A hotel chain wants a small robot that carries room-service orders from the front desk to guests' doors, so that night staff can stay at their posts. Staff load it; it rides the lift alone, and the guest takes the goods out. Between those moments the bay stays locked, yet staff must be able to get goods out of a dead robot. The robot works indoors on carpet, stone and ramps, among children and luggage. It must stop at a touch and at the head of a stair.

The chain buys by framework tender for many hotels. Its own technicians do the repairs, so they must reach the battery and drive electronics without taking the body off. Its charging docks are already installed. It wants a middle-priced machine that looks at home in a lobby.

The maker has an assembly and test floor, and regular suppliers for castings, welding, tube work, machining, sheet metal, extrusions, formed and moulded plastics, printing, rubber, glass, springs, coatings and circuit boards.

| Need | Target or limit |
|---|---|
| Volume | 4,000 a year |
| Payload | 10 kg |
| Largest box, width x depth x height | 200 x 270 x 220 mm |
| Speed | 1 m/s |
| Running time at 60 W average | 9 h |
| Ramp, loaded | 8° |
| Sill, loaded, taken at a crawl | 10 mm |
| Circle for turning on the spot | 600 mm at most |
| Height | 950 mm at most |
| Empty mass, for two people to lift | 55 kg at most |
| Stop from full speed, level floor | 0.5 m at most |
| Push at 800 mm height, any direction, without toppling | 20% of its weight |
| Force to free a hand from the doors, power on or off | 50 N at most |
| Dock | two sprung contacts, 8 mm wide, on the centre line, 105 and 145 mm up, 25 mm reach; 29.2 V, 8 A; robot up to 40 mm off line |
| Plastic that carries charging contacts | flame class V-0 |

# The design

**What corridor and lift ask**

My mass budget is 45 kg, but the tally of pieces stands near 49 kg. I therefore size for 59 kg loaded. An 8° ramp pulls with 59 × 9.81 × sin 8°, about 80 N. On 165 mm wheels that is 3.3 N·m each, and 1 m/s is 116 rpm. The small turning circle and the push at 800 mm work against each other, so heavy things go low and the supports go as far out as the skin allows.

**Main choices**

| Choice | Taken | Loses, and why |
|---|---|---|
| Drive | two wheels on the middle line, four castors | Axle 150 mm behind the middle: the front sweeps a circle of 2 × (254 + 150) = 808 mm |
| Springing | both wheels on one axle that rises but can't roll | Separate springs: pushed sideways, the robot leans over its castors by atan(15/79) = 11° before the outer wheel meets its stop |
| Doors | two curved leaves that turn sideways behind the shell | Rigid lifting shutter: a 314 mm door would need that height above it; even at 950 mm there is only 184 mm. Leaves hinged outward swing at the guest |
| Scanner | in a slot between base and body | On the roof it looks over suitcases |
| Frame plates | 5 mm aluminium | Steel of that thickness adds about 16 kg, which breaks the 55 kg limit |

The plan is a rounded square of 508 x 488 mm over its rubber band. Its 175 mm corners bring the turning circle to 535 mm.

**Grip from a sprung axle**

Each wheel hangs on an aluminium carrier, and two steel ties join the carriers. Four 12 mm shafts guide them, each in two ball bushes 77 mm apart, with 15 mm of travel up and down. Four springs of 3.56 N/mm, squeezed by 16.5 mm, press with 59 N each. With the axle's own weight, each wheel bears about 155 N.

- **Ramp.** Friction of 0.4 gives about 125 N against the 80 N needed. At the ramp's foot the axle drops 149 × tan 4° = 10 mm and each wheel keeps about 81 N. That still grips with 65 N, against 40 N.
- **Sill.** Two front castors carry 134 N. A 10 mm edge asks 0.93 of that, 124 N, which is about all the grip there is. The drive wheels then need friction of 0.54 if they start from rest against the edge, so the robot must roll at it.
- **Motors.** Bought hub motors give 5 N·m rated and 12 N·m peak, at 180 rpm. Their spring-applied brakes hold 6 N·m each, against 3.3 N·m on the ramp.
- **Bushes.** One tyre striking a sill at speed twists the axle with an estimated 120 N·m. That is 120 / (4 × 0.077) = 390 N a bush, close to its 410 N rating.

Four hard rollers run 10 mm off the floor, ahead of and behind the castors. They catch the robot when it pitches in a hard stop. By then its middle has risen 129 × 10 / (200 − 129) = 18 mm, but the axle drops only 15 mm, so the drive wheels stop braking. The axle needs more travel downward, to be worked out with the wider castors.

**A bay that opens without reaching out**

Each leaf hangs on a lower and an upper steel arm. An aluminium stile joins the arms outside the liner, so the top follows the driven bottom. Each leaf is curved about its own pivot and passes its jamb with a gap of 3 to 6 mm, too small for a finger.

Two 45-tooth gears link the leaves, and a 19-tooth pinion drives one of them. At 10 rpm the 51° stroke takes 51 × (45/19) / 60 = 2.0 s. On a ramp the leaves need roughly 0.4 N·m; the drive gives 4 N·m at the leaf, or 25 N at its edge.

The worm gear can't be driven backward, so the pinion rides in a friction limiter set to 2.4 N·m. It slips at 2.4 × 45/19 = 5.7 N·m, which is 36 N at the edge, with or without power.

A sprung bolt rises behind the shut left arm, and the gears hold the right leaf. A release knob behind the rear panel frees the doors of a dead robot.

**Stairs, shins and the dock**

The brow camera looks 30° down and sees the floor from 0.65 m ahead. Braking at 1.3 m/s², which keeps the robot level, takes 1² / (2 × 1.3) = 0.385 m, plus 0.12 m of delay. Six infrared drop sensors back it up at a creep.

The front half of the skirt is the bumper: 6 mm of stroke, two switches and a hollow rubber band. It suits docking speed. At 0.2 m/s the robot carries 1.2 J. The bumper's two springs take under 0.1 J of that over their 6 mm; the band, the rubber stops and the brakes must take the rest, which is to be tested. At full speed the sensors must act first. Within 1 m of anything that its map doesn't show, the controller therefore holds the robot to 0.2 m/s, or to less if this test shows harm. Slowing from 1 m/s at 1.3 m/s² takes (1² − 0.2²) / (2 × 1.3) = 0.37 m, plus 0.12 m of delay; whoever steps out nearer than that can still be struck faster, which the test must cover too.

The rear half leads into the dock but is fixed; to stop at a touch there too, it needs springs and switches like the front. Two things have to be worked out for that. Pressed at once, two sprung halves would close by 2 × 6 = 12 mm, and the gap between them is 8 mm. The rear switches' lead must also find a way out under the power board, which stands only 10 mm above the pan.

The charging strips are 100 mm long and lie 16 mm behind the band, within the dock contacts' reach. The contacts meet them 25 − 16 = 9 mm before the band touches the dock, so a rear bumper may stop the robot there and it still charges. Diodes keep them dead away from the dock.

**Pieces at 4,000 a year**

| Pieces | Material | Process and what it asks |
|---|---|---|
| Shell, tray, base covers, skirt, liner, rear panel | ABS | injection moulding; draft, walls of 3 to 4 mm |
| Cap and door leaves | PC-ABS | injection moulding |
| Charging panel | PC-ABS V0 | injection moulding |
| Light bar, windows | PC | injection moulding; lip bonded behind the skin |
| Drip tray | PP | injection moulding |
| Slot trim | ABS sheet | die cutting; flat |
| Chassis pan, arms, brackets, battery lid | galvanised steel, 2 and 3 mm | laser and press brake; the lid stays flat |
| Panel angles, eight a robot | galvanised steel | progressive die; 32,000 a year pay for it |
| Deck, floor, shelf, roof and bay plates | aluminium 5052 | laser; most are then tapped |
| Uprights | aluminium 6063 | slot profile, sawn and tapped |
| Carriers, bearing block, stiles | aluminium 6061 | sawn bar, bored or tapped |
| Door shafts, gears, pinion; pillars | free-cutting steel | turned; gears hobbed |
| Slot posts | steel S235 | turned from thick tube |

Motors, castors, rollers, bushes, battery, driver, computer, sensors, lock and screen are bought.

**Power and leads**

The 25.6 V, 30 Ah iron phosphate pack stands low between the wheels, with only its lid beneath it. Leads pass from base to body through one 50 mm duct, in line with the scanner and a rear post, so it hides little more of the view. The leads to the buttons, light bar, brow camera and screen climb behind the liner. Each motor lead has a loop for the axle's travel.

**Building and repairing it**

The base is built up from the pan and closed by the deck. Covers and skirt follow, then the slot posts and the floor plate. Shelf, door drive and lock are built on the bench. Doors, bay, roof, shell and cap go on in that order, then the rear panel, the battery from below and, last, the charging panel.

For repair, four screws in the slot free each base cover, which draws off level with the body in place. The battery drops out under its lid.

**Check against the brief**

| Target | Verdict |
|---|---|
| 4,000 a year, middle price | processes chosen for it; not costed, so the price awaits suppliers' quotes |
| 10 kg | met; a 3 mm plate on seven posts carries the bay floor: 98 N amid the longest span, 215 mm, puts 35 MPa on a strip 100 mm wide, which yields at about 160 |
| Box | met; at least 220 x 300 x 250 mm clear above the tray |
| 1 m/s | met; 116 of 180 rpm |
| 9 h | met; 768 Wh / 60 W = 12.8 h, and 10.2 h at 80% capacity |
| 8° ramp | uphill met by calculation at friction 0.4, also at its foot; downhill not yet, since it nods |
| 10 mm sill | fails from rest at friction 0.4, since it needs 0.54; to be tested at a rolling crawl, and if it sticks there, the tyres need more grip |
| Turning circle | met; 535 mm |
| Height | met; 849 mm |
| Mass | met by estimate; about 49 kg, to be weighed |
| Stop | just missed; 0.505 m at 1.3 m/s², and harder braking pitches the robot on to its rollers. The wider castors' 1.6 m/s² would give 1² / (2 × 1.6) + 0.12 = 0.43 m, to be tested |
| Head of a stair | ahead met by calculation, 0.505 m of the 0.65 m seen, to be tested; backward the sensors can lead the castors by only 199 − 169 = 30 mm, which castors 32 mm further out would use up, so the sensors must move out with them, and the creep speed must be worked out from the lead that is left |
| Lift | not shown; the computer has Wi-Fi and 4G, but the buyer must say whether its lifts can be called that way |
| Stop at a touch | missed at the back, where the skirt is fixed; in front the bumper's switches do it |
| Push | missed: across a corner the tipping line can lie 156 mm from the middle, and 156/800 = 19.5% at best, since the robot leans before it topples; forward and backward it fails when the castors trail toward the push, 149 + 20 = 169 mm out: it then pitches atan(10 / (200 − 169)) = 18° before the rollers touch, and would pass only with the loaded centre of mass below (200 − 160) / tan 18° = 123 mm |
| Freeing a hand | met by calculation; 36 N |
| Dock | met; strips at 105 and 145 mm, 50 mm to each side; the contacts bridge their 4 mm screw holes |
| V-0 | met; the charging panel is moulded in PC-ABS V0, and the cable charger's socket is ordered in V-0 plastic |

The missed push could drop the robot on a child. Castors, rollers and drive wheels must stand wider, in a larger skirt, with the charging strips moved out to stay within the dock contacts' reach; the turning circle leaves (600 − 535) / 2 = 32 mm all round. Whether that is enough has to be worked out with the lean, for castors trailing either way. Other trade-offs:

- Routine braking must stay below an estimated 1.3 m/s², or the robot nods on to its rollers.
- On a ramp downhill it must drive slower, because gravity takes 80 N of its 125 N of grip. At 80/59 = 1.36 m/s² the slope alone makes it nod, which the wider castors must also cure. With 32 mm more, the front ones touch the floor 161 mm from the middle instead of 149 − 20 = 129 mm, and it nods at about 1.3 × 161/129 = 1.6 m/s². That leaves about 1.6 − 1.36 = 0.24 m/s² for braking downhill. On ramps marked in its map the controller therefore holds the robot to 0.2 m/s downhill, from which it then stops in 0.2² / (2 × 0.24) = 0.08 m, plus 0.02 m of delay; a test must confirm that speed.
- The rollers' hard treads slide sideways if the robot turns while it rests on them.
- The axle bushes have little reserve, and the blow is only estimated. It must be measured at a sill; if it is harder, the bushes must be larger or further apart.

To the buyer: the model that follows doesn't yet have the wider stance, the longer axle travel or the rear bumper. All three must be in place, and the speeds near people and downhill tested, before the robot is released.

design.py (build123d, millimetres) builds the pieces and their assembly, and ends with product, the parts list, where each made piece names the folder of its shop programs. Part 1 of 4:

FILE: design.py
"""Hotel delivery robot. The front faces -x; the origin lies on the floor, midway between the drive wheels."""

import math
from functools import cache

from build123d import *


SIDES = (-1, 1)  # left, right
UP = (Align.CENTER, Align.CENTER, Align.MIN)
DOWN = (Align.CENTER, Align.CENTER, Align.MAX)
FAR = 1000  # reach of a cut that goes right through
CLEAR = {3: 3.4, 4: 4.5, 5: 5.5, 6: 6.6}  # clearance holes, ISO 273
PILOT = 2.3  # for a thread-forming screw 2.9


def corners(x, y, about=(0, 0)):
    return [(about[0] + a * x, about[1] + b * y) for a in SIDES for b in SIDES]


def pair(x, y):
    return [(x, side * y) for side in SIDES]


# ---- Skin. The plan is a rounded square of eight arcs; a profile is rows of (inset from the plan, height, radius).
HALF_L, HALF_W = 248, 238
CORNER_R, CORNER_X, CORNER_Y = 175, 66, 56
WALL, RING_WALL, SEAM, DRAFT = 3, 4, 0.8, 1  # the two big rings are thicker, for their long flow
SKIRT_Z, SKIRT_TOP, BASE_TOP = 42, 75, 231
TRAY_Z, TRAY_TOP, SHELL_TOP, TOP = 257, 274, 826, 846
SHELL_GAP = 2  # the shell hangs from its top, and grows down into this seam when it is warm
SKIRT = ((8, SKIRT_Z, 0), (0.4, 53, 14), (0, SKIRT_TOP, 0))
CUSHION, CUSHION_WALL = ((1, 58, 0), (-6, 60, 6), (-6, 72, 6), (1, 74, 0)), 1.5  # the hollow rubber band round the skirt
BASE = ((4, SKIRT_TOP + 1, 0), (9, BASE_TOP, 14))
BASE_SEAM, BASE_LAP, BASE_LAP_TOP = 0.3, 6, 210  # the base's two covers close to a hairline over a lap at each side
TRAY = ((15.2, TRAY_Z, 15), (14.8, TRAY_TOP, 0))
BODY = ((14.8, TRAY_TOP + SHELL_GAP, 0), (41, 834, 36), (125, TOP, 60))
SILL_Z, SILL_R, FLARE_R = 450, 34, 38  # the black front: lower edge, lower corners, flare into the top
JAMB_LOW, JAMB_HIGH = -27, -1  # its side edge, measured across the plan's diagonal
BROW_Z = 768
LIGHT_BAR = (280, 14, 805.5)  # width, height, height of the middle
BROW_WINDOW = (72, 18, 783)
BASE_WINDOW = (54, 22, 190)
PANE_LAP, PANE_LIP, GLUE = 2.5, 1.2, 0.1
BEZEL_D, BEZEL_T, BEZEL_Z, BEZEL_SINK, BEZEL_NECK = 42, 2.2, 136, 0.7, 26
POSTS, SLEEVE_D, SLEEVE_WALL = corners(138, 165), 34, 2
BASE_LIP, BASE_GATE_X, TRIM_INSET, TRIM_T = 68, 213, 23, 1.5
COVER_SCREWS = [*corners(186, 86), *corners(30, 198)]  # hexagon heads, which a spanner reaches through the slot
FLANGE_X, FLANGE_Y, SHELL_SCREWS = (-70, 90), 152, corners(50, 164)
TRAY_BOSSES, BOSS_D = [*corners(185, 62), *pair(0, 182)], 6
TRAY_RIB, TRAY_RIB_T = ((25, 259.5), (24, 286), (22.5, 286), (20, 281), (19.6, TRAY_TOP), (16.5, TRAY_TOP), (16.5, 271), (20.5, 262.5)), 1.8  # leads the shell's rim in and backs it
CAP_HOOKS, CAP_SCREWS, CAP_SLIDE, CAP_POST_L, INSERT = pair(-100, 100), pair(165, 25), 10, 45, (5, 4, 8)  # the cap slides back into two keyholes

# ---- Rear panels
HATCH_Z, HATCH_LOW, HATCH_HIGH = 320, 122, 130  # lower edge, half widths
LEDGE_LAP, LEDGE_ROOT, LEDGE_IN, LEDGE_T = 7, 3, WALL + 0.2, 2.3  # the shell runs on behind the panel's edge
RECESS, RECESS_X = (130, 52, 712), 203  # for the buttons
BUTTON_PITCH, BUTTON_HOLE = 42, 16.2
VENT, VENT_PITCH, VENT_Z = (56, 4), (68, 10), 375
PANEL_RIB, PANEL_RIB_PITCH, PANEL_RIB_Z = (1.8, 262, 6), 36, 546
CHARGE_TOP, CHARGE_LOW, CHARGE_HIGH = 215, 88, 85
PAD, PAD_X = (144, 118, 150), 230  # a pocket keeps charging strips and main switch behind the skirt
STRIP, STRIP_Z, STRIP_SCREW_Y = (100, 12, 8), (105, 145), 35
SLEEVE, CONTACT_WASHER_T = (7, 4.3), 1  # a brass sleeve through the panel keeps the terminals' pressure off the plastic
SWITCH_AT, SWITCH_CUT, REAR_SONAR_AT, SOCKET_AT = (-44, 177), (28.5, 22), (0, 177), (40, 177)
PANEL_SCREW_Y, PANEL_SCREW_RISE, WELL_D = 61, 22, 11
WELL_X = (214, 201)  # floors of the lower and upper screw wells

# ---- Chassis
PAN_Z, PAN_T, PAN_R, TROUGH_X, TROUGH_Y = 30, 3, 4, 68, 151
WING_INSET, WING_END, WING_ARCH_X = 16, 222, 88
CASTOR_H = 100
WING_TOP = CASTOR_H + PAN_T
PLATE_T, SHEET_T, SHEET_R = 5, 2, 2
DECK_TOP = BASE_TOP - RING_WALL
DECK_Z = DECK_TOP - PLATE_T
FLOOR_Z, SHELF_Z, ROOF_Z = 273, 442, 778  # undersides of the three plates of the upper frame
FLOOR_TOP, SHELF_TOP, ROOF_TOP = FLOOR_Z + PLATE_T, SHELF_Z + PLATE_T, ROOF_Z + PLATE_T
PANEL_SCREW_Z = (SHELF_TOP + PANEL_SCREW_RISE, ROOF_Z - PANEL_SCREW_RISE)
DUCT_AT, DUCT_D, DUCT_WALL, DUCT_HOLE = (81, 135), 50, 2, 42  # in line with the lidar and a rear post, which leaves the view astern free
SPEAKER_AT, GRILLE_PITCH = (-150, 0), 7

# ---- Bumper
HANGERS, HANGER_PIN, HANGER_PIN_L = [(-212, 0), *pair(-101, 184)], 8, 8
BUMP, PIN_TRAVEL, SKIRT_GAP = 6, 7, 8  # its stroke ends on rubber stops, before the pins reach the ends of their holes or the halves meet
NOSE_X, NOSE_Z, NOSE_L, STOP_TRIM, STOP_CROWN = 234.5, (57, 72), 12, (11, 7), 3  # the roller brackets' noses carry the stops
SKIRT_SLEEVE = (14, 6.4, 5)  # two of them fill the round holes of the rear half, and hold it within 0.5
HANGER_Z, EAR_WASHER, WIDE_WASHER = SKIRT_Z + 5.5, (24, 8.4, 2), (18, 6.4, 1.6)  # the bumper's ears slide on the pins with 0.5 of end play
WEB_X, WEB_W, WEB_T, WEB_TOP = -187, 50, 2.6, 68

# ---- Bay and doors
MODULE, GEAR_TEETH, PINION_TEETH, FACE, BACKLASH = 1.5, 45, 19, 8, 0.08
PIVOT_X, PIVOT_Y, DOOR_SWING = -46, MODULE * GEAR_TEETH / 2, 51
LEAF_IN, LEAF_Z, LEAF_TOP, LEAF_LAP, LEAF_GAP = 7, SILL_Z + 2.5, BROW_Z - 2, 6, 8
# Each leaf is curved about its own pivot, so that it runs past its jamb with 3 to 6 mm at every angle: too little for a finger.
LEAF_R = HALF_L + PIVOT_X - LEAF_IN  # less the body's inset at that height
LEAF_BOSS_Y, LEAF_BOSS_Z, LEAF_BOSS_L = (58, 118), (458, 761), 11
SEAL_L, SEAL_T, SEAL_WALL, SEAL_FOOT, SEAL_SQUEEZE = 313, 4.5, 0.8, 11, 0.3  # the drive stalls on the two hollow seals, which takes up the gears' play
RISER_R, RISER_T, RISER_H, SILL_FLANGE, SILL_END, SILL_SCREWS = 145, 2.2, 15.5, 16, (-108, 160), [(-181, 0), *pair(-147, 123)]
BAY_PLATE_T, BAY_FOOT, BAY_EARS, MOUTH_GAP = 3, 25, pair(161, 124), 4
BAY_W, BAY_H, BAY_R, BAY_FLOOR, BAY_FRONT, BAY_BACK = 270, 274, 16, SHELF_TOP + BAY_FOOT + BAY_PLATE_T + WALL, -216, 140
BAY_VENT, BAY_SCREWS = 8, [(-165, 0), *pair(25, 100), *pair(115, 100)]
DRIP_W, DRIP_H, DRIP_BACK, DRIP_WALL, DIMPLE = 232, 12, 132, 3, (8, 3.2)  # it holds 0.6 litres
SCREEN_X, SCREEN_BODY, SCREEN_GLASS, SCREEN_VIEW = -8, (118, 184, 14), (148, 204, 3), (108, 172)
SCREEN_SOCKET = (0, -40)  # in its back
SILL_GATE = (PIVOT_X - RISER_R - 2, 0)  # the shelf has a hole under the sill trim's sprue mark
SONAR_D, SONAR_FLANGE = 18, 21
ARM_Z, ARM_HUB, TAB_W, TAB_END, ARM_SCREWS, PIVOT_PIN = (467, 770), 16, 14, 4.3, corners(8, 8), (6, 16)
# A stile behind each leaf, outside the liner, takes the lower arm's torque up to the upper arm. It leans inward with the body.
STILE, STILE_R, STILE_A, STILE_LEAN = (10, 30, ARM_Z[1] - ARM_Z[0] - SHEET_T), 153, 56, 2
STILE_SCREW_Y, STILE_THREAD, STILE_EAR, EAR_R = 10, 12, (7.5, 17.5), 5
EAR_CROOKS = (-103, 79), (-83, 99)  # the lower arm's ear passes outside the buffer, and both outside the upright
GEAR_Z, GEAR_L, GEAR_HUB, GEAR_PIN, GEAR_PIN_Z = 406, 20, 20, 4, 13
MOTOR_SHAFT, MOTOR_FLAT = 8, 3  # the flat is measured from the axis
# The pinion rides in a torque limiter that slips at 2.4 N m: over the motor's 1.9 at its current limit, under its gearbox's 3.5.
# So 36 N on the edge of one leaf move the unlocked doors either way, with or without power.
CLUTCH_D, CLUTCH_SEAT, CLUTCH_FLANGE, CLUTCH_COLLAR, CLUTCH_NUT = 25, 14, 3, 5, 8
PINION_Y = PIVOT_Y + MODULE * (GEAR_TEETH + PINION_TEETH) / 2
SHAFT_D, SHAFT_NECK, SHAFT_FLANGE, SHAFT_FLANGE_T, SHAFT_PILOT = 12, 16, 30, 6, 8
BEARING = (12, 28, 8)  # 6001
BLOCK, BLOCK_SCREWS, BLOCK_LIP = (45, 102, 20), corners(17, 45), 24
GEARBOX, GEARBOX_X, DOOR_MOTOR_L = (58, 40, 33), -11, 60
DOOR_MOTOR_Z, DOOR_MOTOR_HOLES, MOTOR_PLATE_POSTS = SHELF_Z - 45 - SHEET_T, corners(24, 15, (GEARBOX_X, 0)), corners(17, 29, (-1, 0))
DOOR_SENSORS = [(PIVOT_X - 60 * math.cos(math.radians(a)), -PIVOT_Y - 60 * math.sin(math.radians(a))) for a in (1, 93)]
SENSOR_GAP = 1.2  # set by the sensors' threads; at each end the arm runs 3 mm past their middle
DOOR_BUFFERS, DOOR_BUFFER, BUFFER_POST = pair(-42, 155), (10, 10), 15  # half a degree past the open position
# The lock's spring lifts its bolt behind the shut left arm, and the gears hold the right one. Doors that are ajar pass over it and open.
LOCK_AT, LOCK_Z, LOCK_NOSE, LOCK_BODY = (-109, -93), ARM_Z[0] - 2, (12, 30), (25, 40)
LOCK_BOLT, LOCK_STROKE, LOCK_KNOB = 6, 5, (14, 6)

# ---- Running gear
WHEEL_D, WHEEL_W, TRACK, BRAKE_D = 165, 46, 380, 96
DROOP, RISE = 15, 15
AXLE_Z, AXLE_D, MOTOR_PCD = WHEEL_D / 2, 16, 36
MOTOR_HOLES = corners(MOTOR_PCD / 2 * math.sqrt(0.5), MOTOR_PCD / 2 * math.sqrt(0.5))
CARRIER, CARRIER_Y, AXLE_UP, GUIDE_X, LEAD_SLOT = (114, 30, 100), 136, 25, 33, (10, 20)
# Two ties join the carriers into one axle, which rises and falls but can't roll: a push from the side meets the tyres, not the springs.
AXLE_TIE, TIE_SCREW_IN, TIE_SCREW_UP, TIE_THREAD = (272, 48), 9, 16, 13
CARRIER_Z = AXLE_Z - AXLE_UP
CARRIER_TOP = CARRIER_Z + CARRIER[2]
GUIDES, GUIDE_D, GUIDE_HEAD, SPRING_SEAT, BUFFER_T = corners(GUIDE_X, CARRIER_Y), 12, 20, (28, 3), 5
# Each shaft runs in two ball bushes with a spacer between them, which take the axle's roll moment as a pair of radial loads.
BALL_BUSH, BALL_BUSH_Z, BUSH_SPACER = (21, 30), CARRIER_Z + 3.5, (20, 16, 47)
UPPER_BUSH_Z = BALL_BUSH_Z + BALL_BUSH[1] + BUSH_SPACER[2]  # it stands out of the carrier, and centres the spring
BUSH_FLANGE_T, BUSH_PRESS = 1, 0.04  # the plain bushes, and their interference in a reamed seat
GUIDE_STEP, SPRING_TOP = UPPER_BUSH_Z + BALL_BUSH[1] + RISE + BUFFER_T, DECK_Z - SPRING_SEAT[1]
PAN_TOP = PAN_Z + PAN_T
REBOUND_T = CARRIER_Z - DROOP - PAN_TOP
SPRING = {"wire": 2.8, "outer": 28, "active_coils": 11, "free_length": 78, "fitted_length": SPRING_TOP - CARRIER_TOP}
CASTORS, CASTOR_D, CASTOR_W, CASTOR_TRAIL, CASTOR_HOLES = corners(149, 111), 75, 25, 20, (30.75, 25.75)
CASTOR_SCREWS = [p for centre in CASTORS for p in corners(*CASTOR_HOLES, centre)]
# Four rollers stay clear of mats, and of a change of slope of 8 degrees. They catch the robot in a hard stop, and split a high sill in two
# steps; their hard, smooth treads slide sideways if it turns meanwhile.
ROLLER_X, ROLLER_D, ROLLER_W, ROLLER_CLEAR, ROLLER_COLLAR, ROLLER_STUD = 200, 50, 16, 10, 2, 8
ROLLER_Z, CHEEK_SPAN, CHEEK_R, CROWN_X, CROWN_Z = ROLLER_D / 2 + ROLLER_CLEAR, 70, 10, 85, CASTOR_H - PAN_T
CROWN_SCREWS = [*corners(97, 22), *corners(188, 22)]
# The floor camera finds a stair in time for full speed; these back it up at a creep: ahead, astern, and outside the front castors.
FLOOR_SENSORS, FLOOR_SENSOR, FLOOR_SENSOR_Z = [*pair(-211, 72), *pair(199, 84), *pair(-127, 191)], (12, 50), 70
CLINCH = {4: (5.4, 7.9, 2), 6: (8.7, 11, 4)}  # self-clinching nuts: hole, outside, height
CLINCH_STANDOFF_HOLE = 4.2
PILLAR_D, POST_BORE, SPIGOT, THREAD_DEPTH, THICK_WASHER = 20, 8, (12, 3), 22, (17, 6.4, 3)
BUMPER_LEG_X, BUMPER_Z, BUMPER_SPRING_Y, BUMPER_SWITCH_Y, BUMPER_SCREWS = -163, 59, 8.5, 21, pair(-146, 20)
BUMPER_BRACKET_W = 60
BUMPER_SPRING = {"wire": 0.8, "outer": 9, "active_coils": 10, "free_length": 32, "fitted_length": BUMPER_LEG_X - WEB_X + 0.1}
GROMMET_AT, GROMMET_HOLE = (-112, 0), 13

# ---- Upper frame
PROFILE, PROFILE_CORE = 20, 4.2
LOWER_UPRIGHTS, UPPER_UPRIGHTS = [*pair(-96, 150), *pair(135, 122)], [*pair(2, 150), *pair(120, 150)]
DECK_INSET, FLOOR_INSET, SHELF_INSET, ROOF_INSET = 22, 26, 30, 50
CABLE_WAYS, CABLE_WAY_D = pair(158, 92), 28
ANGLE_W, ANGLE_T, ANGLE_FOOT, ANGLE_HOLES = 16, 3, 50, (32, 43)  # the angles that carry the rear panels


def angle_screws(face_x):
    return [p for back in ANGLE_HOLES for p in pair(face_x - WALL - back, PANEL_SCREW_Y)]


# ---- Electrics
BATTERY, PAD_T, PAD_SQUEEZE, STRAP_W, STRAP_SCREWS = (108, 202, 140), 8, 2.5, 170, corners(81, 45)
BATTERY_TOP, BATTERY_PLAY, LID_SCREWS = PAN_Z + BATTERY[2], 0.8, corners(16, 120)  # the pack stands on a lid under the pan
STRAP_TOP = BATTERY_TOP + PAD_T - PAD_SQUEEZE + SHEET_T
DRIVER, DRIVER_X, DRIVER_HOLES = (97, 134, 31), -142, corners(14, 62, (8, 0))
DRIVER_SOCKETS = {"power": (32, 0, 9, 16.5), "bus": (0, 0, 6.5, 15.5)}
DRIVER_SOCKETS |= {f"{side} {name}": (x, s * 42, *size) for side, s in zip(("left", "right"), SIDES) for name, x, *size in (("phases", 32, 6, 12.5), ("encoder", 12, 6.5, 20.5))}
COMPUTER, COMPUTER_AT, COMPUTER_HOLES = (140, 126, 48), (-32, 62), corners(76, 40)
COMPUTER_PORTS = {"link": (-48, 20, 14, 8), "lidar": (-22, 34, 13, 6), "base camera": (0, 34, 13, 6), "brow camera": (22, 34, 13, 6), "screen": (44, 34, 9, 4)}
LIDAR_X, LIDAR_W, LIDAR_BODY_H, LIDAR_HEAD, LIDAR_H, LIDAR_HOLES = -176, 56, 19, 46, 44, corners(21.5, 21.5)
SENSOR_TRAY_TOP, SENSOR_POSTS = DECK_Z - 15, corners(20, 38, (LIDAR_X + 4, 0))
CAMERA, CAMERA_BACK, CAMERA_SCREW_Y, CAMERA_SCREW_UP, CAMERA_RISE = (20, 66, 24), (-213, -182), 22.5, 7, 10
FLOOR_CAMERA, FLOOR_CAMERA_TILT, FLOOR_CAMERA_RISE = (11, 60, 17), 30, 13
BROW_BRACKET_SCREWS = pair(CAMERA_BACK[1] + 19, 20)
SPEAKER_HOLES, SPEAKER_CUT = corners(21, 21), 46
BOARD_T = 1.6
POWER_BOARD, POWER_BOARD_AT = (100, 164), (142, 0)
BASE_BOARD = (96, 84)
BODY_BOARD, BODY_BOARD_AT = (124, 84), (10, -76)
LIGHT_BOARD, LIGHT_BOARD_Y, LIGHT_BOARD_HOLES = (49, 79), 126, [*pair(-174, 60), *pair(-157, 112)]


def board_holes(size, about=(0, 0)):
    return corners(size[0] / 2 - 5, size[1] / 2 - 5, about)


def moved(points, by):
    return [(x + by[0], y + by[1]) for x, y in points]


EAR_HOLES = moved(HANGERS, (-PIN_TRAVEL / 2, 0))
ALL_HANGERS = [*HANGERS, *[(-x, -y) for x, y in EAR_HOLES]]
PINNED_HANGERS, SLEEVED_HANGERS = ALL_HANGERS[:4], ALL_HANGERS[4:]
DRIVER_POSTS = moved(DRIVER_HOLES, (DRIVER_X, 0))
DOOR_MOTOR_POSTS = [(PIVOT_X - y, PINION_Y + x) for x, y in MOTOR_PLATE_POSTS]
UPRIGHT_THREAD = 14


# ======== The skin and the covers that are cut from it


def flank_radius(half, along, across):
    """Radius of a bowed flank that runs into both of its corners without a crease."""
    reach = half - along
    return (reach**2 + across**2 - CORNER_R**2) / (2 * (reach - CORNER_R))


END_R, SIDE_R = flank_radius(HALF_L, CORNER_X, CORNER_Y), flank_radius(HALF_W, CORNER_Y, CORNER_X)
END_A = math.degrees(math.asin(CORNER_Y / (END_R - CORNER_R)))
SIDE_A = math.degrees(math.asin(CORNER_X / (SIDE_R - CORNER_R)))
ARCS = [  # centre, radius, from, to
    ((HALF_L - END_R, 0), END_R, -END_A, END_A),
    ((CORNER_X, CORNER_Y), CORNER_R, END_A, 90 - SIDE_A),
    ((0, HALF_W - SIDE_R), SIDE_R, 90 - SIDE_A, 90 + SIDE_A),
    ((-CORNER_X, CORNER_Y), CORNER_R, 90 + SIDE_A, 180 - END_A),
]
ARCS += [((-x, -y), r, a + 180, b + 180) for (x, y), r, a, b in ARCS]
DIAGONAL = Plane((0, 0, 0), x_dir=(1, -1, 0), z_dir=(-1, -1, 0))  # faces the front left corner


def plan(inset):
    return Face(Wire([Edge.make_circle(r - inset, Plane((*centre, 0)), a, b) for centre, r, a, b in ARCS]))


def inset_at(rows, z):
    (i0, z0, _), (i1, z1, _) = rows[:2]
    return i0 + (i1 - i0) * (z - z0) / (z1 - z0)


@cache
def barrel(rows, wall=0):
    """The profile swept round the plan. With wall: the room inside, open at each end that has no radius."""
    inner = 400
    points = [Vector(-inner, 0, rows[0][1]), *(Vector(-i, 0, z) for i, z, _ in rows), Vector(-inner, 0, rows[-1][1])]
    normals = [Vector(a.Z - b.Z, 0, b.X - a.X).normalized() for a, b in zip(points, points[1:])]
    walls = [wall * bool(rows[0][2]), *[wall] * (len(rows) - 1), wall * bool(rows[-1][2])]
    knees = []
    for point, m, n, u, v in zip(points[1:], normals, normals[1:], walls, walls[1:]):
        knees.append(point + Vector(u * n.Z - v * m.Z, 0, v * m.X - u * n.X) / (m.X * n.Z - m.Z * n.X))
    profile = Face(Wire.make_polygon([(-inner, 0, knees[0].Z), *knees, (-inner, 0, knees[-1].Z)]))
    for knee, (_, _, radius) in zip(knees, rows):
        if radius:
            profile = profile.fillet_2d(radius - wall, [profile.vertices().sort_by_distance(knee)[0]])
    edges = [e for e in profile.edges() if e.bounding_box().min.X > 1 - inner]
    faces = [Face.revolve(Pos(*c) * Rot(0, 0, a) * Pos(r, 0) * e, b - a, Axis((*c, 0), (0, 0, 1))) for c, r, a, b in ARCS for e in edges]
    for z in (knees[0].Z, knees[-1].Z):
        faces.append(Face(Wire([e for f in faces for e in f.edges() if all(abs(v.Z - z) < 1e-5 for v in e.vertices())])))
    return Solid(Shell(faces)).fix()


@cache
def black_field(gap):
    """All that is black: the front from the sill up, flaring into the whole top; gap smaller all round."""
    with BuildPart() as field:
        with BuildSketch(DIAGONAL) as edge:
            sill, shoulder = (JAMB_LOW - gap, SILL_Z + gap), (JAMB_HIGH - gap, SHELL_TOP + gap)
            Polygon((-400, sill[1]), sill, shoulder, (400, shoulder[1]), (400, FAR), (-400, FAR), align=None)
            fillet(edge.vertices().sort_by_distance(sill)[0], SILL_R - gap)
            fillet(edge.vertices().sort_by_distance(shoulder)[0], FLARE_R + gap)
        extrude(amount=400, both=True)
        split(bisect_by=Plane.XZ)
        mirror(about=Plane.XZ)
    return field.part


@cache
def rear_field(z_shut, half_shut, z_open, half_open, gap):
    """The notch that a rear panel fills: round corners at z_shut, open past z_open."""
    way = math.copysign(1, z_open - z_shut)
    with BuildPart() as field:
        with BuildSketch(Plane.YZ.offset(100)) as edge:
            shut = [(side * (half_shut - gap), z_shut + way * gap) for side in (-way, way)]
            Polygon(*shut, *[(side * (half_open - gap), z_open + way * 10) for side in (way, -way)], align=None)
            fillet([edge.vertices().sort_by_distance(p)[0] for p in shut], 14 - gap)
        extrude(amount=200)
    return field.part


def hatch_field(gap=0):
    return rear_field(HATCH_Z, HATCH_LOW, SHELL_TOP, HATCH_HIGH, gap)


def charge_field(gap=0):
    return rear_field(CHARGE_TOP, CHARGE_HIGH, SKIRT_TOP, CHARGE_LOW, gap)


@cache
def front_opening(size, grow=0, taper_from=None):
    width, height, z = size
    with BuildPart() as opening:
        with BuildSketch(Plane((taper_from or -140, 0, z), x_dir=(0, 1, 0), z_dir=(-1, 0, 0))):
            SlotOverall(width + 2 * grow, height + 2 * grow)
        extrude(amount=120, taper=0.7 if taper_from else 0)
    return opening.part


@cache
def pocket(size, floor, depth, grow=0, radius=12):
    """A drafted pocket along x, from its flat floor outward."""
    width, height, z = size
    with BuildPart() as hollow:
        for x, more in ((floor, grow), (floor + depth, grow + abs(depth) * math.tan(math.radians(3 * DRAFT)))):
            with BuildSketch(Plane.YZ.offset(x)):
                with Locations((0, z)):
                    RectangleRounded(width + 2 * more, height + 2 * more, radius + more)
        loft(ruled=True)
    return hollow.part


def peg(d, length, draft=DRAFT):
    """A drafted round on z = 0, d across at its root."""
    return Solid.make_cone(d / 2, d / 2 - length * math.tan(math.radians(draft)), length)


def facing(at, way):
    """A place whose z points along way."""
    turns = {"+x": (0, 90, 0), "-x": (0, -90, 0), "+y": (-90, 0, 0), "-y": (90, 0, 0), "+z": (0, 0, 0), "-z": (180, 0, 0)}
    return Location(at, turns[way])


BASE_LEAN = math.degrees(math.atan2(BASE[1][0] - BASE[0][0], BASE[1][1] - BASE[0][1]))
BEZEL_SEAT = Location((inset_at(BASE, BEZEL_Z) - HALF_L + BEZEL_SINK, 0, BEZEL_Z), (0, BASE_LEAN - 90, 0))
BODY_LEAN = math.degrees(math.atan2(BODY[1][0] - BODY[0][0], BODY[1][1] - BODY[0][1]))


@cache
def shell_room():
    with BuildPart() as room:
        add(barrel(BODY, RING_WALL))
        add(hatch_field(-LEDGE_ROOT) - barrel(BODY, LEDGE_IN + LEDGE_T), mode=Mode.SUBTRACT)
        with BuildSketch(Plane.XY.offset(SHELL_TOP - WALL)):  # a flange under each side of the cap
            with Locations(*pair(sum(FLANGE_X) / 2, FLANGE_Y + 50)):
                RectangleRounded(FLANGE_X[1] - FLANGE_X[0], 100, 10)
        extrude(amount=50, mode=Mode.SUBTRACT)
    return room.part


def make_body_shell():
    with BuildPart() as shell:
        add(barrel(BODY))
        add([shell_room(), black_field(0), hatch_field() - barrel(BODY, LEDGE_IN), hatch_field(LEDGE_LAP)], mode=Mode.SUBTRACT)
        with Locations(*[(x, y, SHELL_TOP) for x, y in SHELL_SCREWS]):
            Hole(2.75, WALL + 1)
    return shell.part


def make_top_cap():
    with BuildPart() as cap:
        with BuildPart(mode=Mode.PRIVATE) as bosses:  # for four inserts
            with Locations(*[(x, y, ROOF_TOP + CAP_POST_L) for x, y in CAP_HOOKS + CAP_SCREWS]):
                add(peg(INSERT[0] + INSERT[1], 20, -DRAFT / 2))
                Hole(INSERT[0] / 2)
        add(barrel(BODY))
        add(barrel(BODY, WALL) - bosses.part, mode=Mode.SUBTRACT)
        split(bisect_by=Plane.XY.offset(BROW_Z))
        add(black_field(SEAM), mode=Mode.INTERSECT)
        add([front_opening(LIGHT_BAR), front_opening(BROW_WINDOW)], mode=Mode.SUBTRACT)
        with BuildSketch(Plane.XY.offset(TOP)):
            with Locations((SCREEN_X, 0)):
                RectangleRounded(SCREEN_BODY[0] + 1, SCREEN_BODY[1] + 1, 3.5)
        extrude(amount=-WALL, mode=Mode.SUBTRACT)
    return cap.part


def pane(rows, size, wall=WALL):
    """A clear plug, flush with the skin where the wall is WALL thick and sunk where it is thicker, with a lip that is bonded behind the wall."""
    with BuildPart() as plug:
        add(front_opening(size, PANE_LAP) & barrel(rows, wall + GLUE))
        back = (front_opening(size) - barrel(rows, wall + GLUE + PANE_LIP)).bounding_box().max.X
        add(front_opening(size, -GLUE, round(back)) & barrel(rows, wall - WALL))
        add(barrel(rows, wall + GLUE + PANE_LIP), mode=Mode.SUBTRACT)
    return plug.part


def make_light_bar():
    return pane(BODY, LIGHT_BAR)


def make_brow_window():
    return pane(BODY, BROW_WINDOW)


def make_base_window():
    return pane(BASE, BASE_WINDOW, RING_WALL)


@cache
def hatch_skin(wall):
    """The body's skin, or the room wall inside it, with the button recess and the screw wells pressed in."""
    with BuildPart() as skin:
        add(barrel(BODY, wall))
        add(pocket(RECESS, RECESS_X - wall, 20, wall), mode=Mode.SUBTRACT)
        with Locations(*[facing((x - wall, s * PANEL_SCREW_Y, z), "+x") for x, z in zip(WELL_X, PANEL_SCREW_Z) for s in SIDES]):
            add(peg(WELL_D + 1.6 * wall, 20, -2 * DRAFT), mode=Mode.SUBTRACT)
    return skin.part


def make_rear_panel():
    with BuildPart() as panel:
        add(hatch_skin(0))
        add(hatch_field(SEAM), mode=Mode.INTERSECT)
        with BuildPart(mode=Mode.PRIVATE) as ribs:
            with BuildSketch(Plane.YZ.offset(HALF_L - BODY[0][0])):
                with Locations((0, PANEL_RIB_Z)):
                    with GridLocations(PANEL_RIB_PITCH, 0, 3, 1):
                        Rectangle(*PANEL_RIB[:2])
            extrude(amount=-40, taper=DRAFT / 2)
            add(barrel(BODY, WALL + PANEL_RIB[2]), mode=Mode.SUBTRACT)
        add(hatch_skin(WALL) - ribs.part, mode=Mode.SUBTRACT)
        split(bisect_by=Plane.XY.offset(SHELL_TOP), keep=Keep.BOTTOM)
        with BuildSketch(Plane.YZ):
            with Locations(*[(k * BUTTON_PITCH, RECESS[2]) for k in (-1, 0, 1)]):
                Circle(BUTTON_HOLE / 2)
            with Locations(*[(s * PANEL_SCREW_Y, z) for z in PANEL_SCREW_Z for s in SIDES]):
                Circle(2.75)
            with Locations((0, VENT_Z)):
                with GridLocations(*VENT_PITCH, 2, 7):
                    SlotOverall(*VENT)
        extrude(amount=FAR, mode=Mode.SUBTRACT)
    return panel.part


def tray_rib():
    with BuildPart() as rib:
        with BuildSketch(Plane.XY.offset(TRAY_Z)):
            Rectangle(60, TRAY_RIB_T)
        extrude(amount=30, taper=DRAFT / 2)
        with BuildSketch(Plane.XZ):
            Polygon(*[(-inset, z) for inset, z in TRAY_RIB[::-1]], align=None)
        extrude(amount=TRAY_RIB_T, both=True, mode=Mode.INTERSECT)
    return rib.part


def make_body_tray():
    with BuildPart() as tray:
        add(barrel(TRAY))
        add(barrel(TRAY, WALL), mode=Mode.SUBTRACT)
        with Locations(*[Pos(*c) * Rot(0, 0, a + (b - a) * share) * Pos(r, 0) for c, r, a, b in ARCS for share in (0.25, 0.75)]):
            add(tray_rib())
        with Locations(*[(x, y, TRAY_Z + WALL) for x, y in TRAY_BOSSES]):
            add(peg(BOSS_D + 0.5, FLOOR_Z - TRAY_Z - WALL))
        with Locations(*[facing((x, y, FLOOR_Z), "-z") for x, y in TRAY_BOSSES]):
            add(peg(PILOT + 0.1, 12.5, 0.6), mode=Mode.SUBTRACT)
        with BuildSketch(Plane.XY.offset(TRAY_Z)):
            with Locations(*POSTS):
                Circle(11)
            with Locations(DUCT_AT):
                Circle(DUCT_D / 2 + 0.5)
            with Locations(SPEAKER_AT):  # sound out and cooling air in
                with GridLocations(GRILLE_PITCH, GRILLE_PITCH, 6, 6):
                    Circle(1.75)
        extrude(amount=WALL, mode=Mode.SUBTRACT)
    return tray.part


def across_middle(x, z):
    """A plane across the robot through x at height z, which faces the front and leans by the draft."""
    return Plane((x, 0, z), z_dir=(-1, 0, -math.tan(math.radians(DRAFT))))


def before_seam(x, top=TRAY_Z):
    """All of the base that lies ahead of its seam, moved back by x, up to a height."""
    with BuildPart() as field:
        Box(FAR, FAR, top, align=UP)
        split(bisect_by=across_middle(x, SKIRT_TOP))
    return field.part


@cache
def base_ring():
    """Both covers in one. Their lip is notched round posts and lidar, so that each draws off level while the body stays on."""
    with BuildPart() as cover:
        add(barrel(BASE))
        add(barrel(BASE, RING_WALL), mode=Mode.SUBTRACT)
        with BuildSketch(Plane.XY.offset(DECK_TOP)):
            add(plan(BASE_LIP))
            Rectangle(2 * POSTS[-1][0], 2 * POSTS[-1][1] + SLEEVE_D + 1)
            add(holes((SLEEVE_D + 1, POSTS), (LIDAR_HEAD + 6, [(LIDAR_X, 0)])))
            add(holes((5.5, COVER_SCREWS + angle_screws(PAD_X))))  # their own screws, and room for the tips of four in the deck
        extrude(amount=RING_WALL, mode=Mode.SUBTRACT)
    return cover.part


def make_base_cover():
    with BuildPart() as cover:
        add(base_ring())
        tongue = before_seam(BASE_LAP, BASE_LAP_TOP) & barrel(BASE, RING_WALL / 2 + GLUE)
        add(before_seam(-BASE_SEAM / 2) + tongue, mode=Mode.INTERSECT)
        add(front_opening(BASE_WINDOW), mode=Mode.SUBTRACT)
        with Locations(BEZEL_SEAT):
            add(peg(BEZEL_D + 0.4, 3, -10), mode=Mode.SUBTRACT)
            Hole(BEZEL_NECK / 2 + GLUE, 2 * WALL)
    return cover.part


@cache
def rear_cover_cuts():
    """The front cover's room, the rebate for its tongue, and the charging panel's notch."""
    return [before_seam(BASE_SEAM / 2), before_seam(BASE_LAP + SEAM, BASE_LAP_TOP + SEAM) & barrel(BASE, RING_WALL / 2 - GLUE), charge_field()]


def make_rear_base_cover():
    with BuildPart() as cover:
        add(base_ring())
        for cut in rear_cover_cuts():
            add(cut, mode=Mode.SUBTRACT)
    return cover.part


def make_post_sleeve():
    return ring(SLEEVE_D, SLEEVE_D - 2 * SLEEVE_WALL, TRAY_Z - DECK_TOP - 0.5)


@cache
def charge_skin(wall):
    with BuildPart() as skin:
        add(barrel(BASE, wall))
        add(pocket(PAD, PAD_X - wall, 20, wall), mode=Mode.SUBTRACT)
    return skin.part


def make_charging_panel():
    with BuildPart() as panel:
        add(charge_skin(0))
        add(charge_field(SEAM), mode=Mode.INTERSECT)
        add(charge_skin(WALL), mode=Mode.SUBTRACT)
        with BuildSketch(Plane.YZ):
            with Locations(*[(s * STRIP_SCREW_Y, z) for z in STRIP_Z for s in SIDES]):
                Circle(SLEEVE[0] / 2 + 0.25)
            with Locations(*[(s * PANEL_SCREW_Y, z) for z in (WING_TOP + PANEL_SCREW_RISE, DECK_Z - PANEL_SCREW_RISE) for s in SIDES]):
                Circle(2.5)
            with Locations(SWITCH_AT):
                Rectangle(*SWITCH_CUT)
            with Locations(REAR_SONAR_AT):
                Circle(SONAR_D / 2 + 0.15)
            with Locations(SOCKET_AT):
                Circle(BUTTON_HOLE / 2)
        extrude(amount=FAR, mode=Mode.SUBTRACT)
    return panel.part


def make_sonar_bezel():
    with BuildPart() as bezel:
        add(peg(BEZEL_D, BEZEL_T, 3 * DRAFT))
        fillet(bezel.edges().group_by(Axis.Z)[-1], 1.2)
        Cylinder(BEZEL_NECK / 2, WALL, align=DOWN)
        Hole(SONAR_D / 2 + 0.15)
        add(peg(SONAR_FLANGE + 0.6, BEZEL_T, -3 * DRAFT), mode=Mode.SUBTRACT)
    return bezel.part


def make_skirt_half():
    """The front half, which is the bumper; the same moulding, turned round, is the rear half."""
    with BuildPart() as skirt:
        with BuildPart(mode=Mode.PRIVATE) as room:
            add(barrel(SKIRT, WALL))
            with BuildSketch(Plane.XY.offset(SKIRT_Z)):  # three ears
                with Locations((WEB_X + 2 - 40, 0)):
                    RectangleRounded(80, WEB_W + 2, 1.5)
                with Locations(*[(x, y + math.copysign(28, y)) for x, y in EAR_HOLES[1:]]):
                    RectangleRounded(28, 80, 10)
            extrude(amount=WALL, mode=Mode.SUBTRACT)
        add(barrel(SKIRT))
        add(room.part, mode=Mode.SUBTRACT)
        split(bisect_by=across_middle(-SKIRT_GAP / 2, SKIRT_Z))
        with BuildSketch(Plane.XY.offset(SKIRT_Z + WALL)):
            with Locations(EAR_HOLES[0]):
                SlotOverall(HANGER_PIN + PIN_TRAVEL + 2 * WALL, HANGER_PIN + 0.8 + 2 * WALL)
            with Locations(*EAR_HOLES[1:]):
                Circle((HANGER_PIN + PIN_TRAVEL) / 2 + WALL)
        extrude(amount=HANGER_Z - SKIRT_Z - WALL)
        with BuildSketch(Plane.XY.offset(SKIRT_Z)):  # the front slot guides it; the round holes let it slew at a touch from the side
            with Locations(EAR_HOLES[0]):
                SlotOverall(HANGER_PIN + PIN_TRAVEL, HANGER_PIN + 0.8)
            with Locations(*EAR_HOLES[1:]):
                Circle((HANGER_PIN + PIN_TRAVEL) / 2)
        extrude(amount=8, taper=-DRAFT, mode=Mode.SUBTRACT)
        with BuildSketch(Plane.XY.offset(SKIRT_Z + WALL)):  # web that springs and switches bear on
            with Locations((WEB_X - WEB_T / 2, 0)):
                Rectangle(WEB_T, WEB_W)
            with Locations(*pair(WEB_X - 12, 17)):
                Rectangle(22, 2)
        extrude(amount=WEB_TOP - SKIRT_Z - WALL, taper=0.6)
    return skirt.part


def make_skirt_cushion():
    with BuildPart() as band:
        add(barrel(CUSHION))
        add([barrel(SKIRT), barrel(CUSHION, CUSHION_WALL) - barrel(SKIRT, -1)], mode=Mode.SUBTRACT)
        split(bisect_by=across_middle(-SKIRT_GAP / 2, SKIRT_Z))
    return band.part


@cache
def door_round(wall):
    """All that lies within the leaves' sweep, or wall further in. It leans with the body."""
    with BuildPart() as room:
        extrude(Pos(0, 0, HATCH_Z) * inside_doors(LEAF_R - inset_at(BODY, HATCH_Z) - wall), SHELL_TOP - HATCH_Z, taper=BODY_LEAN)
    return room.part


def leaf_boss_x(y, z):
    """Where a door leaf's boss ends and the arm's tab begins."""
    radius = LEAF_R - inset_at(BODY, z) - WALL
    return round(LEAF_BOSS_L + PIVOT_X - math.sqrt(radius**2 - (y - PIVOT_Y) ** 2))


def before_jamb(lap, heights):
    """The left half of the front, between two heights, up to lap behind the jamb."""
    with BuildPart() as field:
        with BuildSketch(DIAGONAL):
            lean = (JAMB_HIGH - JAMB_LOW) / (SHELL_TOP - SILL_Z)
            jamb = [(JAMB_LOW + lap + lean * (z - SILL_Z), z) for z in heights]
            Polygon((-400, heights[0]), *jamb, (-400, heights[1]), align=None)
        extrude(amount=400)
    return field.part


@cache
def make_left_door_leaf():
    with BuildPart() as leaf:
        with BuildPart(mode=Mode.PRIVATE) as room:
            add(door_round(WALL))
            seats = [facing((leaf_boss_x(y, z), -y, z), "-x") for y in LEAF_BOSS_Y for z in LEAF_BOSS_Z]
            with Locations(*seats):
                add(peg(BOSS_D, 2 * LEAF_BOSS_L, -DRAFT), mode=Mode.SUBTRACT)
        add(before_jamb(LEAF_LAP, (LEAF_Z, LEAF_TOP)))
        split(bisect_by=Plane.XZ.offset(LEAF_GAP / 2))
        add(door_round(0), mode=Mode.INTERSECT)
        add(room.part, mode=Mode.SUBTRACT)
        with Locations(*seats):
            add(peg(PILOT + 0.1, LEAF_BOSS_L, 0.6), mode=Mode.SUBTRACT)
    return leaf.part


def make_right_door_leaf():
    with BuildPart() as leaf:
        mirror(make_left_door_leaf(), about=Plane.XZ)
    return leaf.part


def seal_outlines():
    """A hollow nose on the leaf's edge and a foot behind it; the leaves meet on y = 0."""
    edge, tip, wall = LEAF_GAP / 2, -SEAL_SQUEEZE, SEAL_WALL
    outer = [(0, edge), (0, 1.2), (1.5, tip), (SEAL_T - 1.5, tip), (SEAL_T, 1.2), (SEAL_T, SEAL_FOOT), (WALL, SEAL_FOOT), (WALL, edge)]
    hollow = [(wall, edge - wall), (wall, 1.5), (1.8, tip + wall), (SEAL_T - 1.8, tip + wall), (SEAL_T - wall, 1.5), (SEAL_T - wall, edge - wall)]
    return outer, hollow


def make_door_seal():
    with BuildPart() as seal:
        with BuildSketch():
            for outline, mode in zip(seal_outlines(), (Mode.ADD, Mode.SUBTRACT)):
                Polygon(*outline, align=None, mode=mode)
        extrude(amount=SEAL_L / 2, both=True)
    return seal.part


@cache
def bay(wall):
    """The room of the bay, wall larger. Its floor is level, so its roof has twice the draft."""
    with BuildPart() as room:
        depth = BAY_BACK + wall - BAY_FRONT
        less = depth * math.tan(math.radians(DRAFT))
        with BuildSketch(Plane.XZ):
            with Locations((BAY_FRONT, BAY_FLOOR - wall)):
                Polygon((0, 0), (depth, 0), (depth, BAY_H + 2 * wall - 2 * less), (0, BAY_H + 2 * wall), align=None)
        extrude(amount=BAY_W, both=True)
        with BuildSketch():
            with Locations((BAY_FRONT, 0)):
                half = BAY_W / 2 + wall
                Polygon((0, -half), (depth, less - half), (depth, half - less), (0, half), align=None)
        extrude(amount=FAR, mode=Mode.INTERSECT)
        fillet(room.edges().group_by(Axis.X)[1], BAY_R + wall)
        fillet(room.faces().sort_by(Axis.X)[-1].edges(), 6 + wall)
    return room.part


def inside_doors(radius):
    """The plan of all that stays within radius of the door pivots, or behind them."""
    with BuildSketch(mode=Mode.PRIVATE) as area:
        with Locations((PIVOT_X, 0)):
            SlotCenterToCenter(2 * PIVOT_Y, 2 * radius, rotation=90)
            Rectangle(400, 2 * (radius + PIVOT_Y), align=(Align.MIN, Align.CENTER))
    return area.sketch


MOUTH_R = LEAF_R - inset_at(BODY, BAY_FLOOR - WALL) - WALL - MOUTH_GAP


@cache
def behind_mouth():
    """The liner's mouth leans with the leaves, just inside their sweep."""
    with BuildPart() as room:
        extrude(Pos(0, 0, BAY_FLOOR - 2 * WALL) * inside_doors(MOUTH_R), BAY_H + 4 * WALL, taper=BODY_LEAN)
    return room.part


def make_bay_liner():
    with BuildPart() as liner:
        add(bay(WALL))
        add(bay(0), mode=Mode.SUBTRACT)
        add(behind_mouth(), mode=Mode.INTERSECT)
        with Locations(*[(x, y, BAY_FLOOR) for x, y in BAY_SCREWS]):
            Hole(CLEAR[3] / 2, WALL + 1)
        with Locations(facing((BAY_BACK, 0, BAY_FLOOR + BAY_H / 2), "-x")):
            Hole(BAY_VENT / 2, WALL + 1)
    return liner.part


def make_sill_trim():
    """It lies flush with the shell's sill, under the leaves; its riser shuts off the room under the bay, and the door arms pass over it."""
    with BuildPart() as trim:
        with BuildSketch() as floor:
            add(plan(inset_at(BODY, SILL_Z) + RING_WALL + SEAM))
            add(inside_doors(RISER_R - SILL_FLANGE), mode=Mode.SUBTRACT)
            with Locations((SILL_END[0], 0)):
                Rectangle(HALF_L, 2 * SILL_END[1], align=(Align.MAX, Align.CENTER), mode=Mode.INTERSECT)
        extrude(amount=WALL)
        with BuildSketch(Plane.XY.offset(WALL)):
            add(floor.sketch)
            add(inside_doors(RISER_R), mode=Mode.INTERSECT)
            add(inside_doors(RISER_R - RISER_T), mode=Mode.SUBTRACT)
        extrude(amount=RISER_H, taper=DRAFT)
        with Locations(*SILL_SCREWS):
            Hole(2)
    return trim.part


@cache
def dish(wall):
    with BuildPart() as form:
        with BuildSketch(Plane.XY.offset(wall)) as outline:
            add(inside_doors(MOUTH_R - 2 - wall))
            with Locations((DRIP_BACK - wall, 0)):
                Rectangle(2 * HALF_L, DRIP_W - 2 * wall, align=(Align.MAX, Align.CENTER), mode=Mode.INTERSECT)
            fillet([v for v in outline.vertices() if abs(v.Y) > PIVOT_Y + 1], 8 - wall)
        extrude(amount=DRIP_H - wall, taper=-3 * DRAFT)
        fillet(form.edges().group_by(Axis.Z)[0], 4 - wall)
        with Locations(*BAY_SCREWS):  # closed dimples sit over the liner's screw heads, and keep the tray from sliding into the doors
            add(peg(DIMPLE[0] + 1.6 * wall, DIMPLE[1] + wall, 3 * DRAFT), mode=Mode.SUBTRACT)
    return form.part


def make_drip_tray():
    with BuildPart() as tray:
        add(dish(0))
        add(dish(DRIP_WALL), mode=Mode.SUBTRACT)
        with BuildSketch(Plane.XY.offset(DRIP_WALL)):  # ribs keep the load out of a spill
            with Locations((-30, 0)):
                with GridLocations(0, 24, 1, 8):
                    SlotOverall(290, 1.4)
        extrude(amount=DIMPLE[1], taper=DRAFT)
    return tray.part




def holes(*groups):
    """Circles for each (diameter, points). A tapped hole has its thread's major diameter."""
    return Sketch([Pos(*p) * Face(Wire.make_circle(d / 2)) for d, points in groups for p in points])


def bent_strip(points, t, r):
    """The section of a strip t thick, whose middle line runs through points, with bends of inner radius r."""
    with BuildSketch(mode=Mode.PRIVATE) as section:
        ways = [(Vector(b) - Vector(a)).normalized() for a, b in zip(points, points[1:])]
        lefts = [Vector(-w.Y, w.X) * t / 2 for w in ways]
        shifts = [lefts[0], *((a + b) / (1 + 4 * a.dot(b) / t**2) for a, b in zip(lefts, lefts[1:])), lefts[-1]]
        Polygon(*[Vector(p) - s for p, s in zip(points, shifts)], *[Vector(p) + s for p, s in zip(points, shifts)][::-1], align=None)
        for point, shift, a, b in zip(points[1:], shifts[1:], ways, ways[1:]):
            inward = shift * math.copysign(1, a.cross(b).Z)
            fillet(section.vertices().sort_by_distance(Vector(point) + inward)[0], r)
            fillet(section.vertices().sort_by_distance(Vector(point) - inward)[0], r + t)
    return Plane.XZ * section.sketch


def angle(foot, rise, width, t=SHEET_T):
    """A bent angle: its foot lies on z = 0 along +x, the outside of its leg on x = 0; the inner radius is t."""
    mid = t / 2
    with BuildPart() as part:
        extrude(bent_strip([(foot, mid), (mid, mid), (mid, rise)], t, t), width / 2, both=True)
    return part.part


def hat(half, brim, crown_z, brim_z, t, r):
    return bent_strip([(-brim, brim_z), (-half, brim_z), (-half, crown_z), (half, crown_z), (half, brim_z), (brim, brim_z)], t, r)

def make_chassis_pan():
    """A trough for the battery and the guide posts, with a wing over each pair of castors."""
    with BuildPart() as pan:
        extrude(hat(TROUGH_X - PAN_T / 2, HALF_L, PAN_Z + PAN_T / 2, WING_TOP - PAN_T / 2, PAN_T, PAN_R), HALF_W, both=True)
        with BuildSketch() as outline:
            add(plan(WING_INSET))
            Rectangle(2 * WING_END, 2 * HALF_W, mode=Mode.INTERSECT)
            with Locations(*pair(0, TROUGH_Y + 60)):
                RectangleRounded(2 * WING_ARCH_X, 120, 4, mode=Mode.SUBTRACT)
            fillet([v for v in outline.vertices() if abs(abs(v.X) - WING_ARCH_X) < 0.01 and abs(v.Y) > TROUGH_Y + 20], 5)
            RectangleRounded(BATTERY[0] + 2 * BATTERY_PLAY, BATTERY[1] + 2 * BATTERY_PLAY, 5, mode=Mode.SUBTRACT)
            add(holes((CLINCH[6][0], CASTOR_SCREWS + CROWN_SCREWS), (CLEAR[6], GUIDES + POSTS + ALL_HANGERS), (GROMMET_HOLE, [GROMMET_AT]), (CLEAR[4], BUMPER_SCREWS), (FLOOR_SENSOR[0], FLOOR_SENSORS)), mode=Mode.SUBTRACT)
            add(holes((CLINCH[4][0], STRAP_SCREWS + LID_SCREWS + angle_screws(PAD_X)), (3, DRIVER_POSTS + board_holes(POWER_BOARD, POWER_BOARD_AT))), mode=Mode.SUBTRACT)
        extrude(amount=WING_TOP + 1, mode=Mode.INTERSECT)
    return pan.part


def make_roller_bracket():
    """A channel under the rear wing, with a roller outside each cheek and a nose behind the skirt; turned round, it is the front one."""
    with BuildPart() as bracket:
        mid, crown = (CHEEK_SPAN + PAN_T) / 2, CROWN_Z + PAN_T / 2
        extrude(Rot(0, 0, 90) * bent_strip([(-mid, 0), (-mid, crown), (mid, crown), (mid, 0)], PAN_T, PAN_T), HALF_L, both=True)
        with BuildSketch(Plane.XZ) as cheek:
            root, foot, neck = CROWN_Z - 16, ROLLER_Z - CHEEK_R, NOSE_X - NOSE_L
            nose = [(neck, NOSE_Z[0]), (NOSE_X, NOSE_Z[0]), (NOSE_X, NOSE_Z[1]), (neck, NOSE_Z[1])]
            Polygon((CROWN_X, CASTOR_H), (CROWN_X, root), (ROLLER_X - CHEEK_R, foot), (ROLLER_X + CHEEK_R, foot), *nose, (ROLLER_X, root), (ROLLER_X, CASTOR_H), align=None)
            fillet(cheek.vertices().group_by(Axis.Y)[0], CHEEK_R)
            add(holes((ROLLER_STUD + 0.2, [(ROLLER_X, ROLLER_Z)])), mode=Mode.SUBTRACT)
        extrude(amount=CHEEK_SPAN, both=True, mode=Mode.INTERSECT)
        extrude(Rot(0, 0, 180) * holes((CLEAR[6], CROWN_SCREWS), (CLEAR[5], BUMPER_SCREWS), (GROMMET_HOLE + 7, [GROMMET_AT])), CASTOR_H, mode=Mode.SUBTRACT)
    return bracket.part


def make_deck():
    with BuildPart() as deck:
        with BuildSketch():
            add(plan(DECK_INSET))
            add(holes((SPIGOT[0] + 0.3, POSTS), (4, COVER_SCREWS + angle_screws(PAD_X)), (3, SENSOR_POSTS), (DUCT_HOLE, [DUCT_AT])), mode=Mode.SUBTRACT)
            with Locations((LIDAR_X, 0)):
                RectangleRounded(LIDAR_W + 3, LIDAR_W + 3, 6, mode=Mode.SUBTRACT)
        extrude(amount=PLATE_T)
        with Locations(*[(x, y, PLATE_T) for x, y in GUIDES]):
            CounterSinkHole(CLEAR[6] / 2, 6.72, counter_sink_angle=90)
    return deck.part


TRIM_HOLES = (SLEEVE_D + 2, POSTS), (5.5, COVER_SCREWS), (DUCT_D + 0.6, [DUCT_AT]), (LIDAR_HEAD + 3, [(LIDAR_X, 0)]), (7, [(s * BASE_GATE_X, 0) for s in SIDES])


def make_slot_trim():
    with BuildPart() as trim:
        with BuildSketch():
            add(plan(TRIM_INSET))
            add(holes(*TRIM_HOLES), mode=Mode.SUBTRACT)
        extrude(amount=TRIM_T)
    return trim.part


def make_floor_plate():
    with BuildPart() as plate:
        with BuildSketch():
            add(plan(FLOOR_INSET))
            add(holes((SPIGOT[0] + 0.3, POSTS), (CLEAR[5], LOWER_UPRIGHTS), (4.1, TRAY_BOSSES), (DUCT_HOLE, [DUCT_AT]), (SPEAKER_CUT, [SPEAKER_AT])), mode=Mode.SUBTRACT)
            add(holes((4, moved(COMPUTER_HOLES, COMPUTER_AT)), (3, moved(SPEAKER_HOLES, SPEAKER_AT) + board_holes(BODY_BOARD, BODY_BOARD_AT))), mode=Mode.SUBTRACT)
            with Locations(*pair(SPEAKER_AT[0], 75)):  # cooling air
                SlotOverall(60, 20, rotation=90, mode=Mode.SUBTRACT)
        extrude(amount=PLATE_T)
    return plate.part


def make_shelf_plate():
    with BuildPart() as plate:
        with BuildSketch():
            add(plan(SHELF_INSET))
            with Locations((WELL_X[0] - WALL - 3, 0)):
                Rectangle(40, 2 * HALF_W, align=(Align.MIN, Align.CENTER), mode=Mode.SUBTRACT)
            add(holes((CLEAR[5], LOWER_UPRIGHTS + UPPER_UPRIGHTS), (CABLE_WAY_D, CABLE_WAYS), (BLOCK_LIP, pair(PIVOT_X, PIVOT_Y)), (8, DOOR_SENSORS), (LOCK_NOSE[0], [LOCK_AT]), (7, [SILL_GATE])), mode=Mode.SUBTRACT)
            add(holes((12, POSTS)), mode=Mode.SUBTRACT)  # a long key reaches the frame bolts through these
            add(holes((4, moved(BLOCK_SCREWS, (PIVOT_X, 0)) + DOOR_MOTOR_POSTS + DOOR_BUFFERS + BAY_EARS + angle_screws(WELL_X[0])), (3, SILL_SCREWS)), mode=Mode.SUBTRACT)
        extrude(amount=PLATE_T)
    return plate.part


def make_roof_plate():
    with BuildPart() as plate:
        with BuildSketch():
            add(plan(ROOF_INSET))
            with Locations((CAMERA_BACK[1] + 1 - 20, 0)):
                RectangleRounded(40, CAMERA[1] + 8, 3, mode=Mode.SUBTRACT)
            add(holes((CLEAR[5], UPPER_UPRIGHTS), (CABLE_WAY_D, CABLE_WAYS), (8, pair(PIVOT_X, PIVOT_Y))), mode=Mode.SUBTRACT)
            add(holes((4, SHELL_SCREWS + angle_screws(WELL_X[1])), (3, LIGHT_BOARD_HOLES + BROW_BRACKET_SCREWS), (5, CAP_SCREWS)), mode=Mode.SUBTRACT)
            with Locations(*moved(CAP_HOOKS, (-CAP_SLIDE, 0))):  # keyholes
                Circle(5.5, mode=Mode.SUBTRACT)
                with Locations((CAP_SLIDE / 2 + 1, 0)):
                    SlotCenterToCenter(CAP_SLIDE, 5.5, mode=Mode.SUBTRACT)
        extrude(amount=PLATE_T)
    return plate.part


def make_bay_plate():
    with BuildPart() as plate:
        with BuildSketch():
            with Locations((BAY_BACK, 0)):
                RectangleRounded(400, BAY_W, 10, align=(Align.MAX, Align.CENTER))
            add(inside_doors(MOUTH_R - 2), mode=Mode.INTERSECT)
            with Locations(*moved(BAY_EARS, (-20, 0))):
                SlotCenterToCenter(40, 16)
            add(holes((3.8, BAY_SCREWS), (CLEAR[4], BAY_EARS)), mode=Mode.SUBTRACT)
        extrude(amount=BAY_PLATE_T)
    return plate.part


def make_battery_strap():
    with BuildPart() as strap:
        extrude(hat(TROUGH_X - PAN_T - SHEET_T / 2, STRAP_SCREWS[-1][0] + 8, STRAP_TOP - SHEET_T / 2, WING_TOP + SHEET_T / 2, SHEET_T, SHEET_R), STRAP_W / 2, both=True)
        extrude(holes((5, STRAP_SCREWS), (CLINCH_STANDOFF_HOLE, board_holes(BASE_BOARD))), STRAP_TOP, mode=Mode.SUBTRACT)
    return strap.part


def make_battery_lid():
    with BuildPart() as lid:
        with BuildSketch():
            RectangleRounded(BATTERY[0] + 12, BATTERY[1] + 20, 6)
            RectangleRounded(2 * LID_SCREWS[-1][0] + 24, 2 * LID_SCREWS[-1][1] + 20, 6)
        extrude(amount=PAN_T)
        with Locations(*[(x, y, PAN_T) for x, y in LID_SCREWS]):
            CounterSinkHole(CLEAR[4] / 2, 4.48, counter_sink_angle=90)
    return lid.part


def make_battery_pad():
    with BuildPart() as pad:
        with BuildSketch():
            RectangleRounded(70, 120, 4)
        extrude(amount=PAD_T)
    return pad.part


def make_panel_angle():
    with BuildPart() as part:
        add(angle(ANGLE_FOOT, PANEL_SCREW_RISE + 8, ANGLE_W, ANGLE_T))
        extrude(holes((CLEAR[4], [(x, 0) for x in ANGLE_HOLES])), ANGLE_T, mode=Mode.SUBTRACT)
        extrude(Plane.YZ * holes((CLINCH[4][0], [(0, PANEL_SCREW_RISE)])), ANGLE_T, mode=Mode.SUBTRACT)
    return part.part


def make_bumper_bracket():
    with BuildPart() as bracket:
        drop = CROWN_Z - BUMPER_Z
        add(angle(26, drop + 10, BUMPER_BRACKET_W))
        extrude(holes((CLINCH[4][0], moved(BUMPER_SCREWS, (-BUMPER_LEG_X, 0)))), SHEET_T, mode=Mode.SUBTRACT)
        extrude(Plane.YZ * holes((CLINCH_STANDOFF_HOLE, [(s * BUMPER_SPRING_Y, drop) for s in SIDES]), (8.3, [(s * BUMPER_SWITCH_Y, drop) for s in SIDES])), SHEET_T, mode=Mode.SUBTRACT)
    return bracket.part


def make_sensor_tray():
    """An angle that carries the lidar; its leg takes the depth camera's two screws and lets its plug through."""
    with BuildPart() as bracket:
        add(angle(70, CAMERA_RISE + 5, 90))
        extrude(holes((CLEAR[3], moved(SENSOR_POSTS + moved(LIDAR_HOLES, (LIDAR_X, 0)), (-CAMERA_BACK[0], 0)))), SHEET_T, mode=Mode.SUBTRACT)
        with BuildSketch(Plane.YZ):
            add(holes((CLEAR[3], [(s * CAMERA_SCREW_Y, CAMERA_RISE) for s in SIDES])))
            with Locations((0, CAMERA_RISE + 4)):
                RectangleRounded(16, 16, 1.5)
        extrude(amount=SHEET_T, mode=Mode.SUBTRACT)
    return bracket.part


CAMERA_SEAT = Rot(0, -FLOOR_CAMERA_TILT, 0) * Pos(0, 0, FLOOR_CAMERA_RISE)
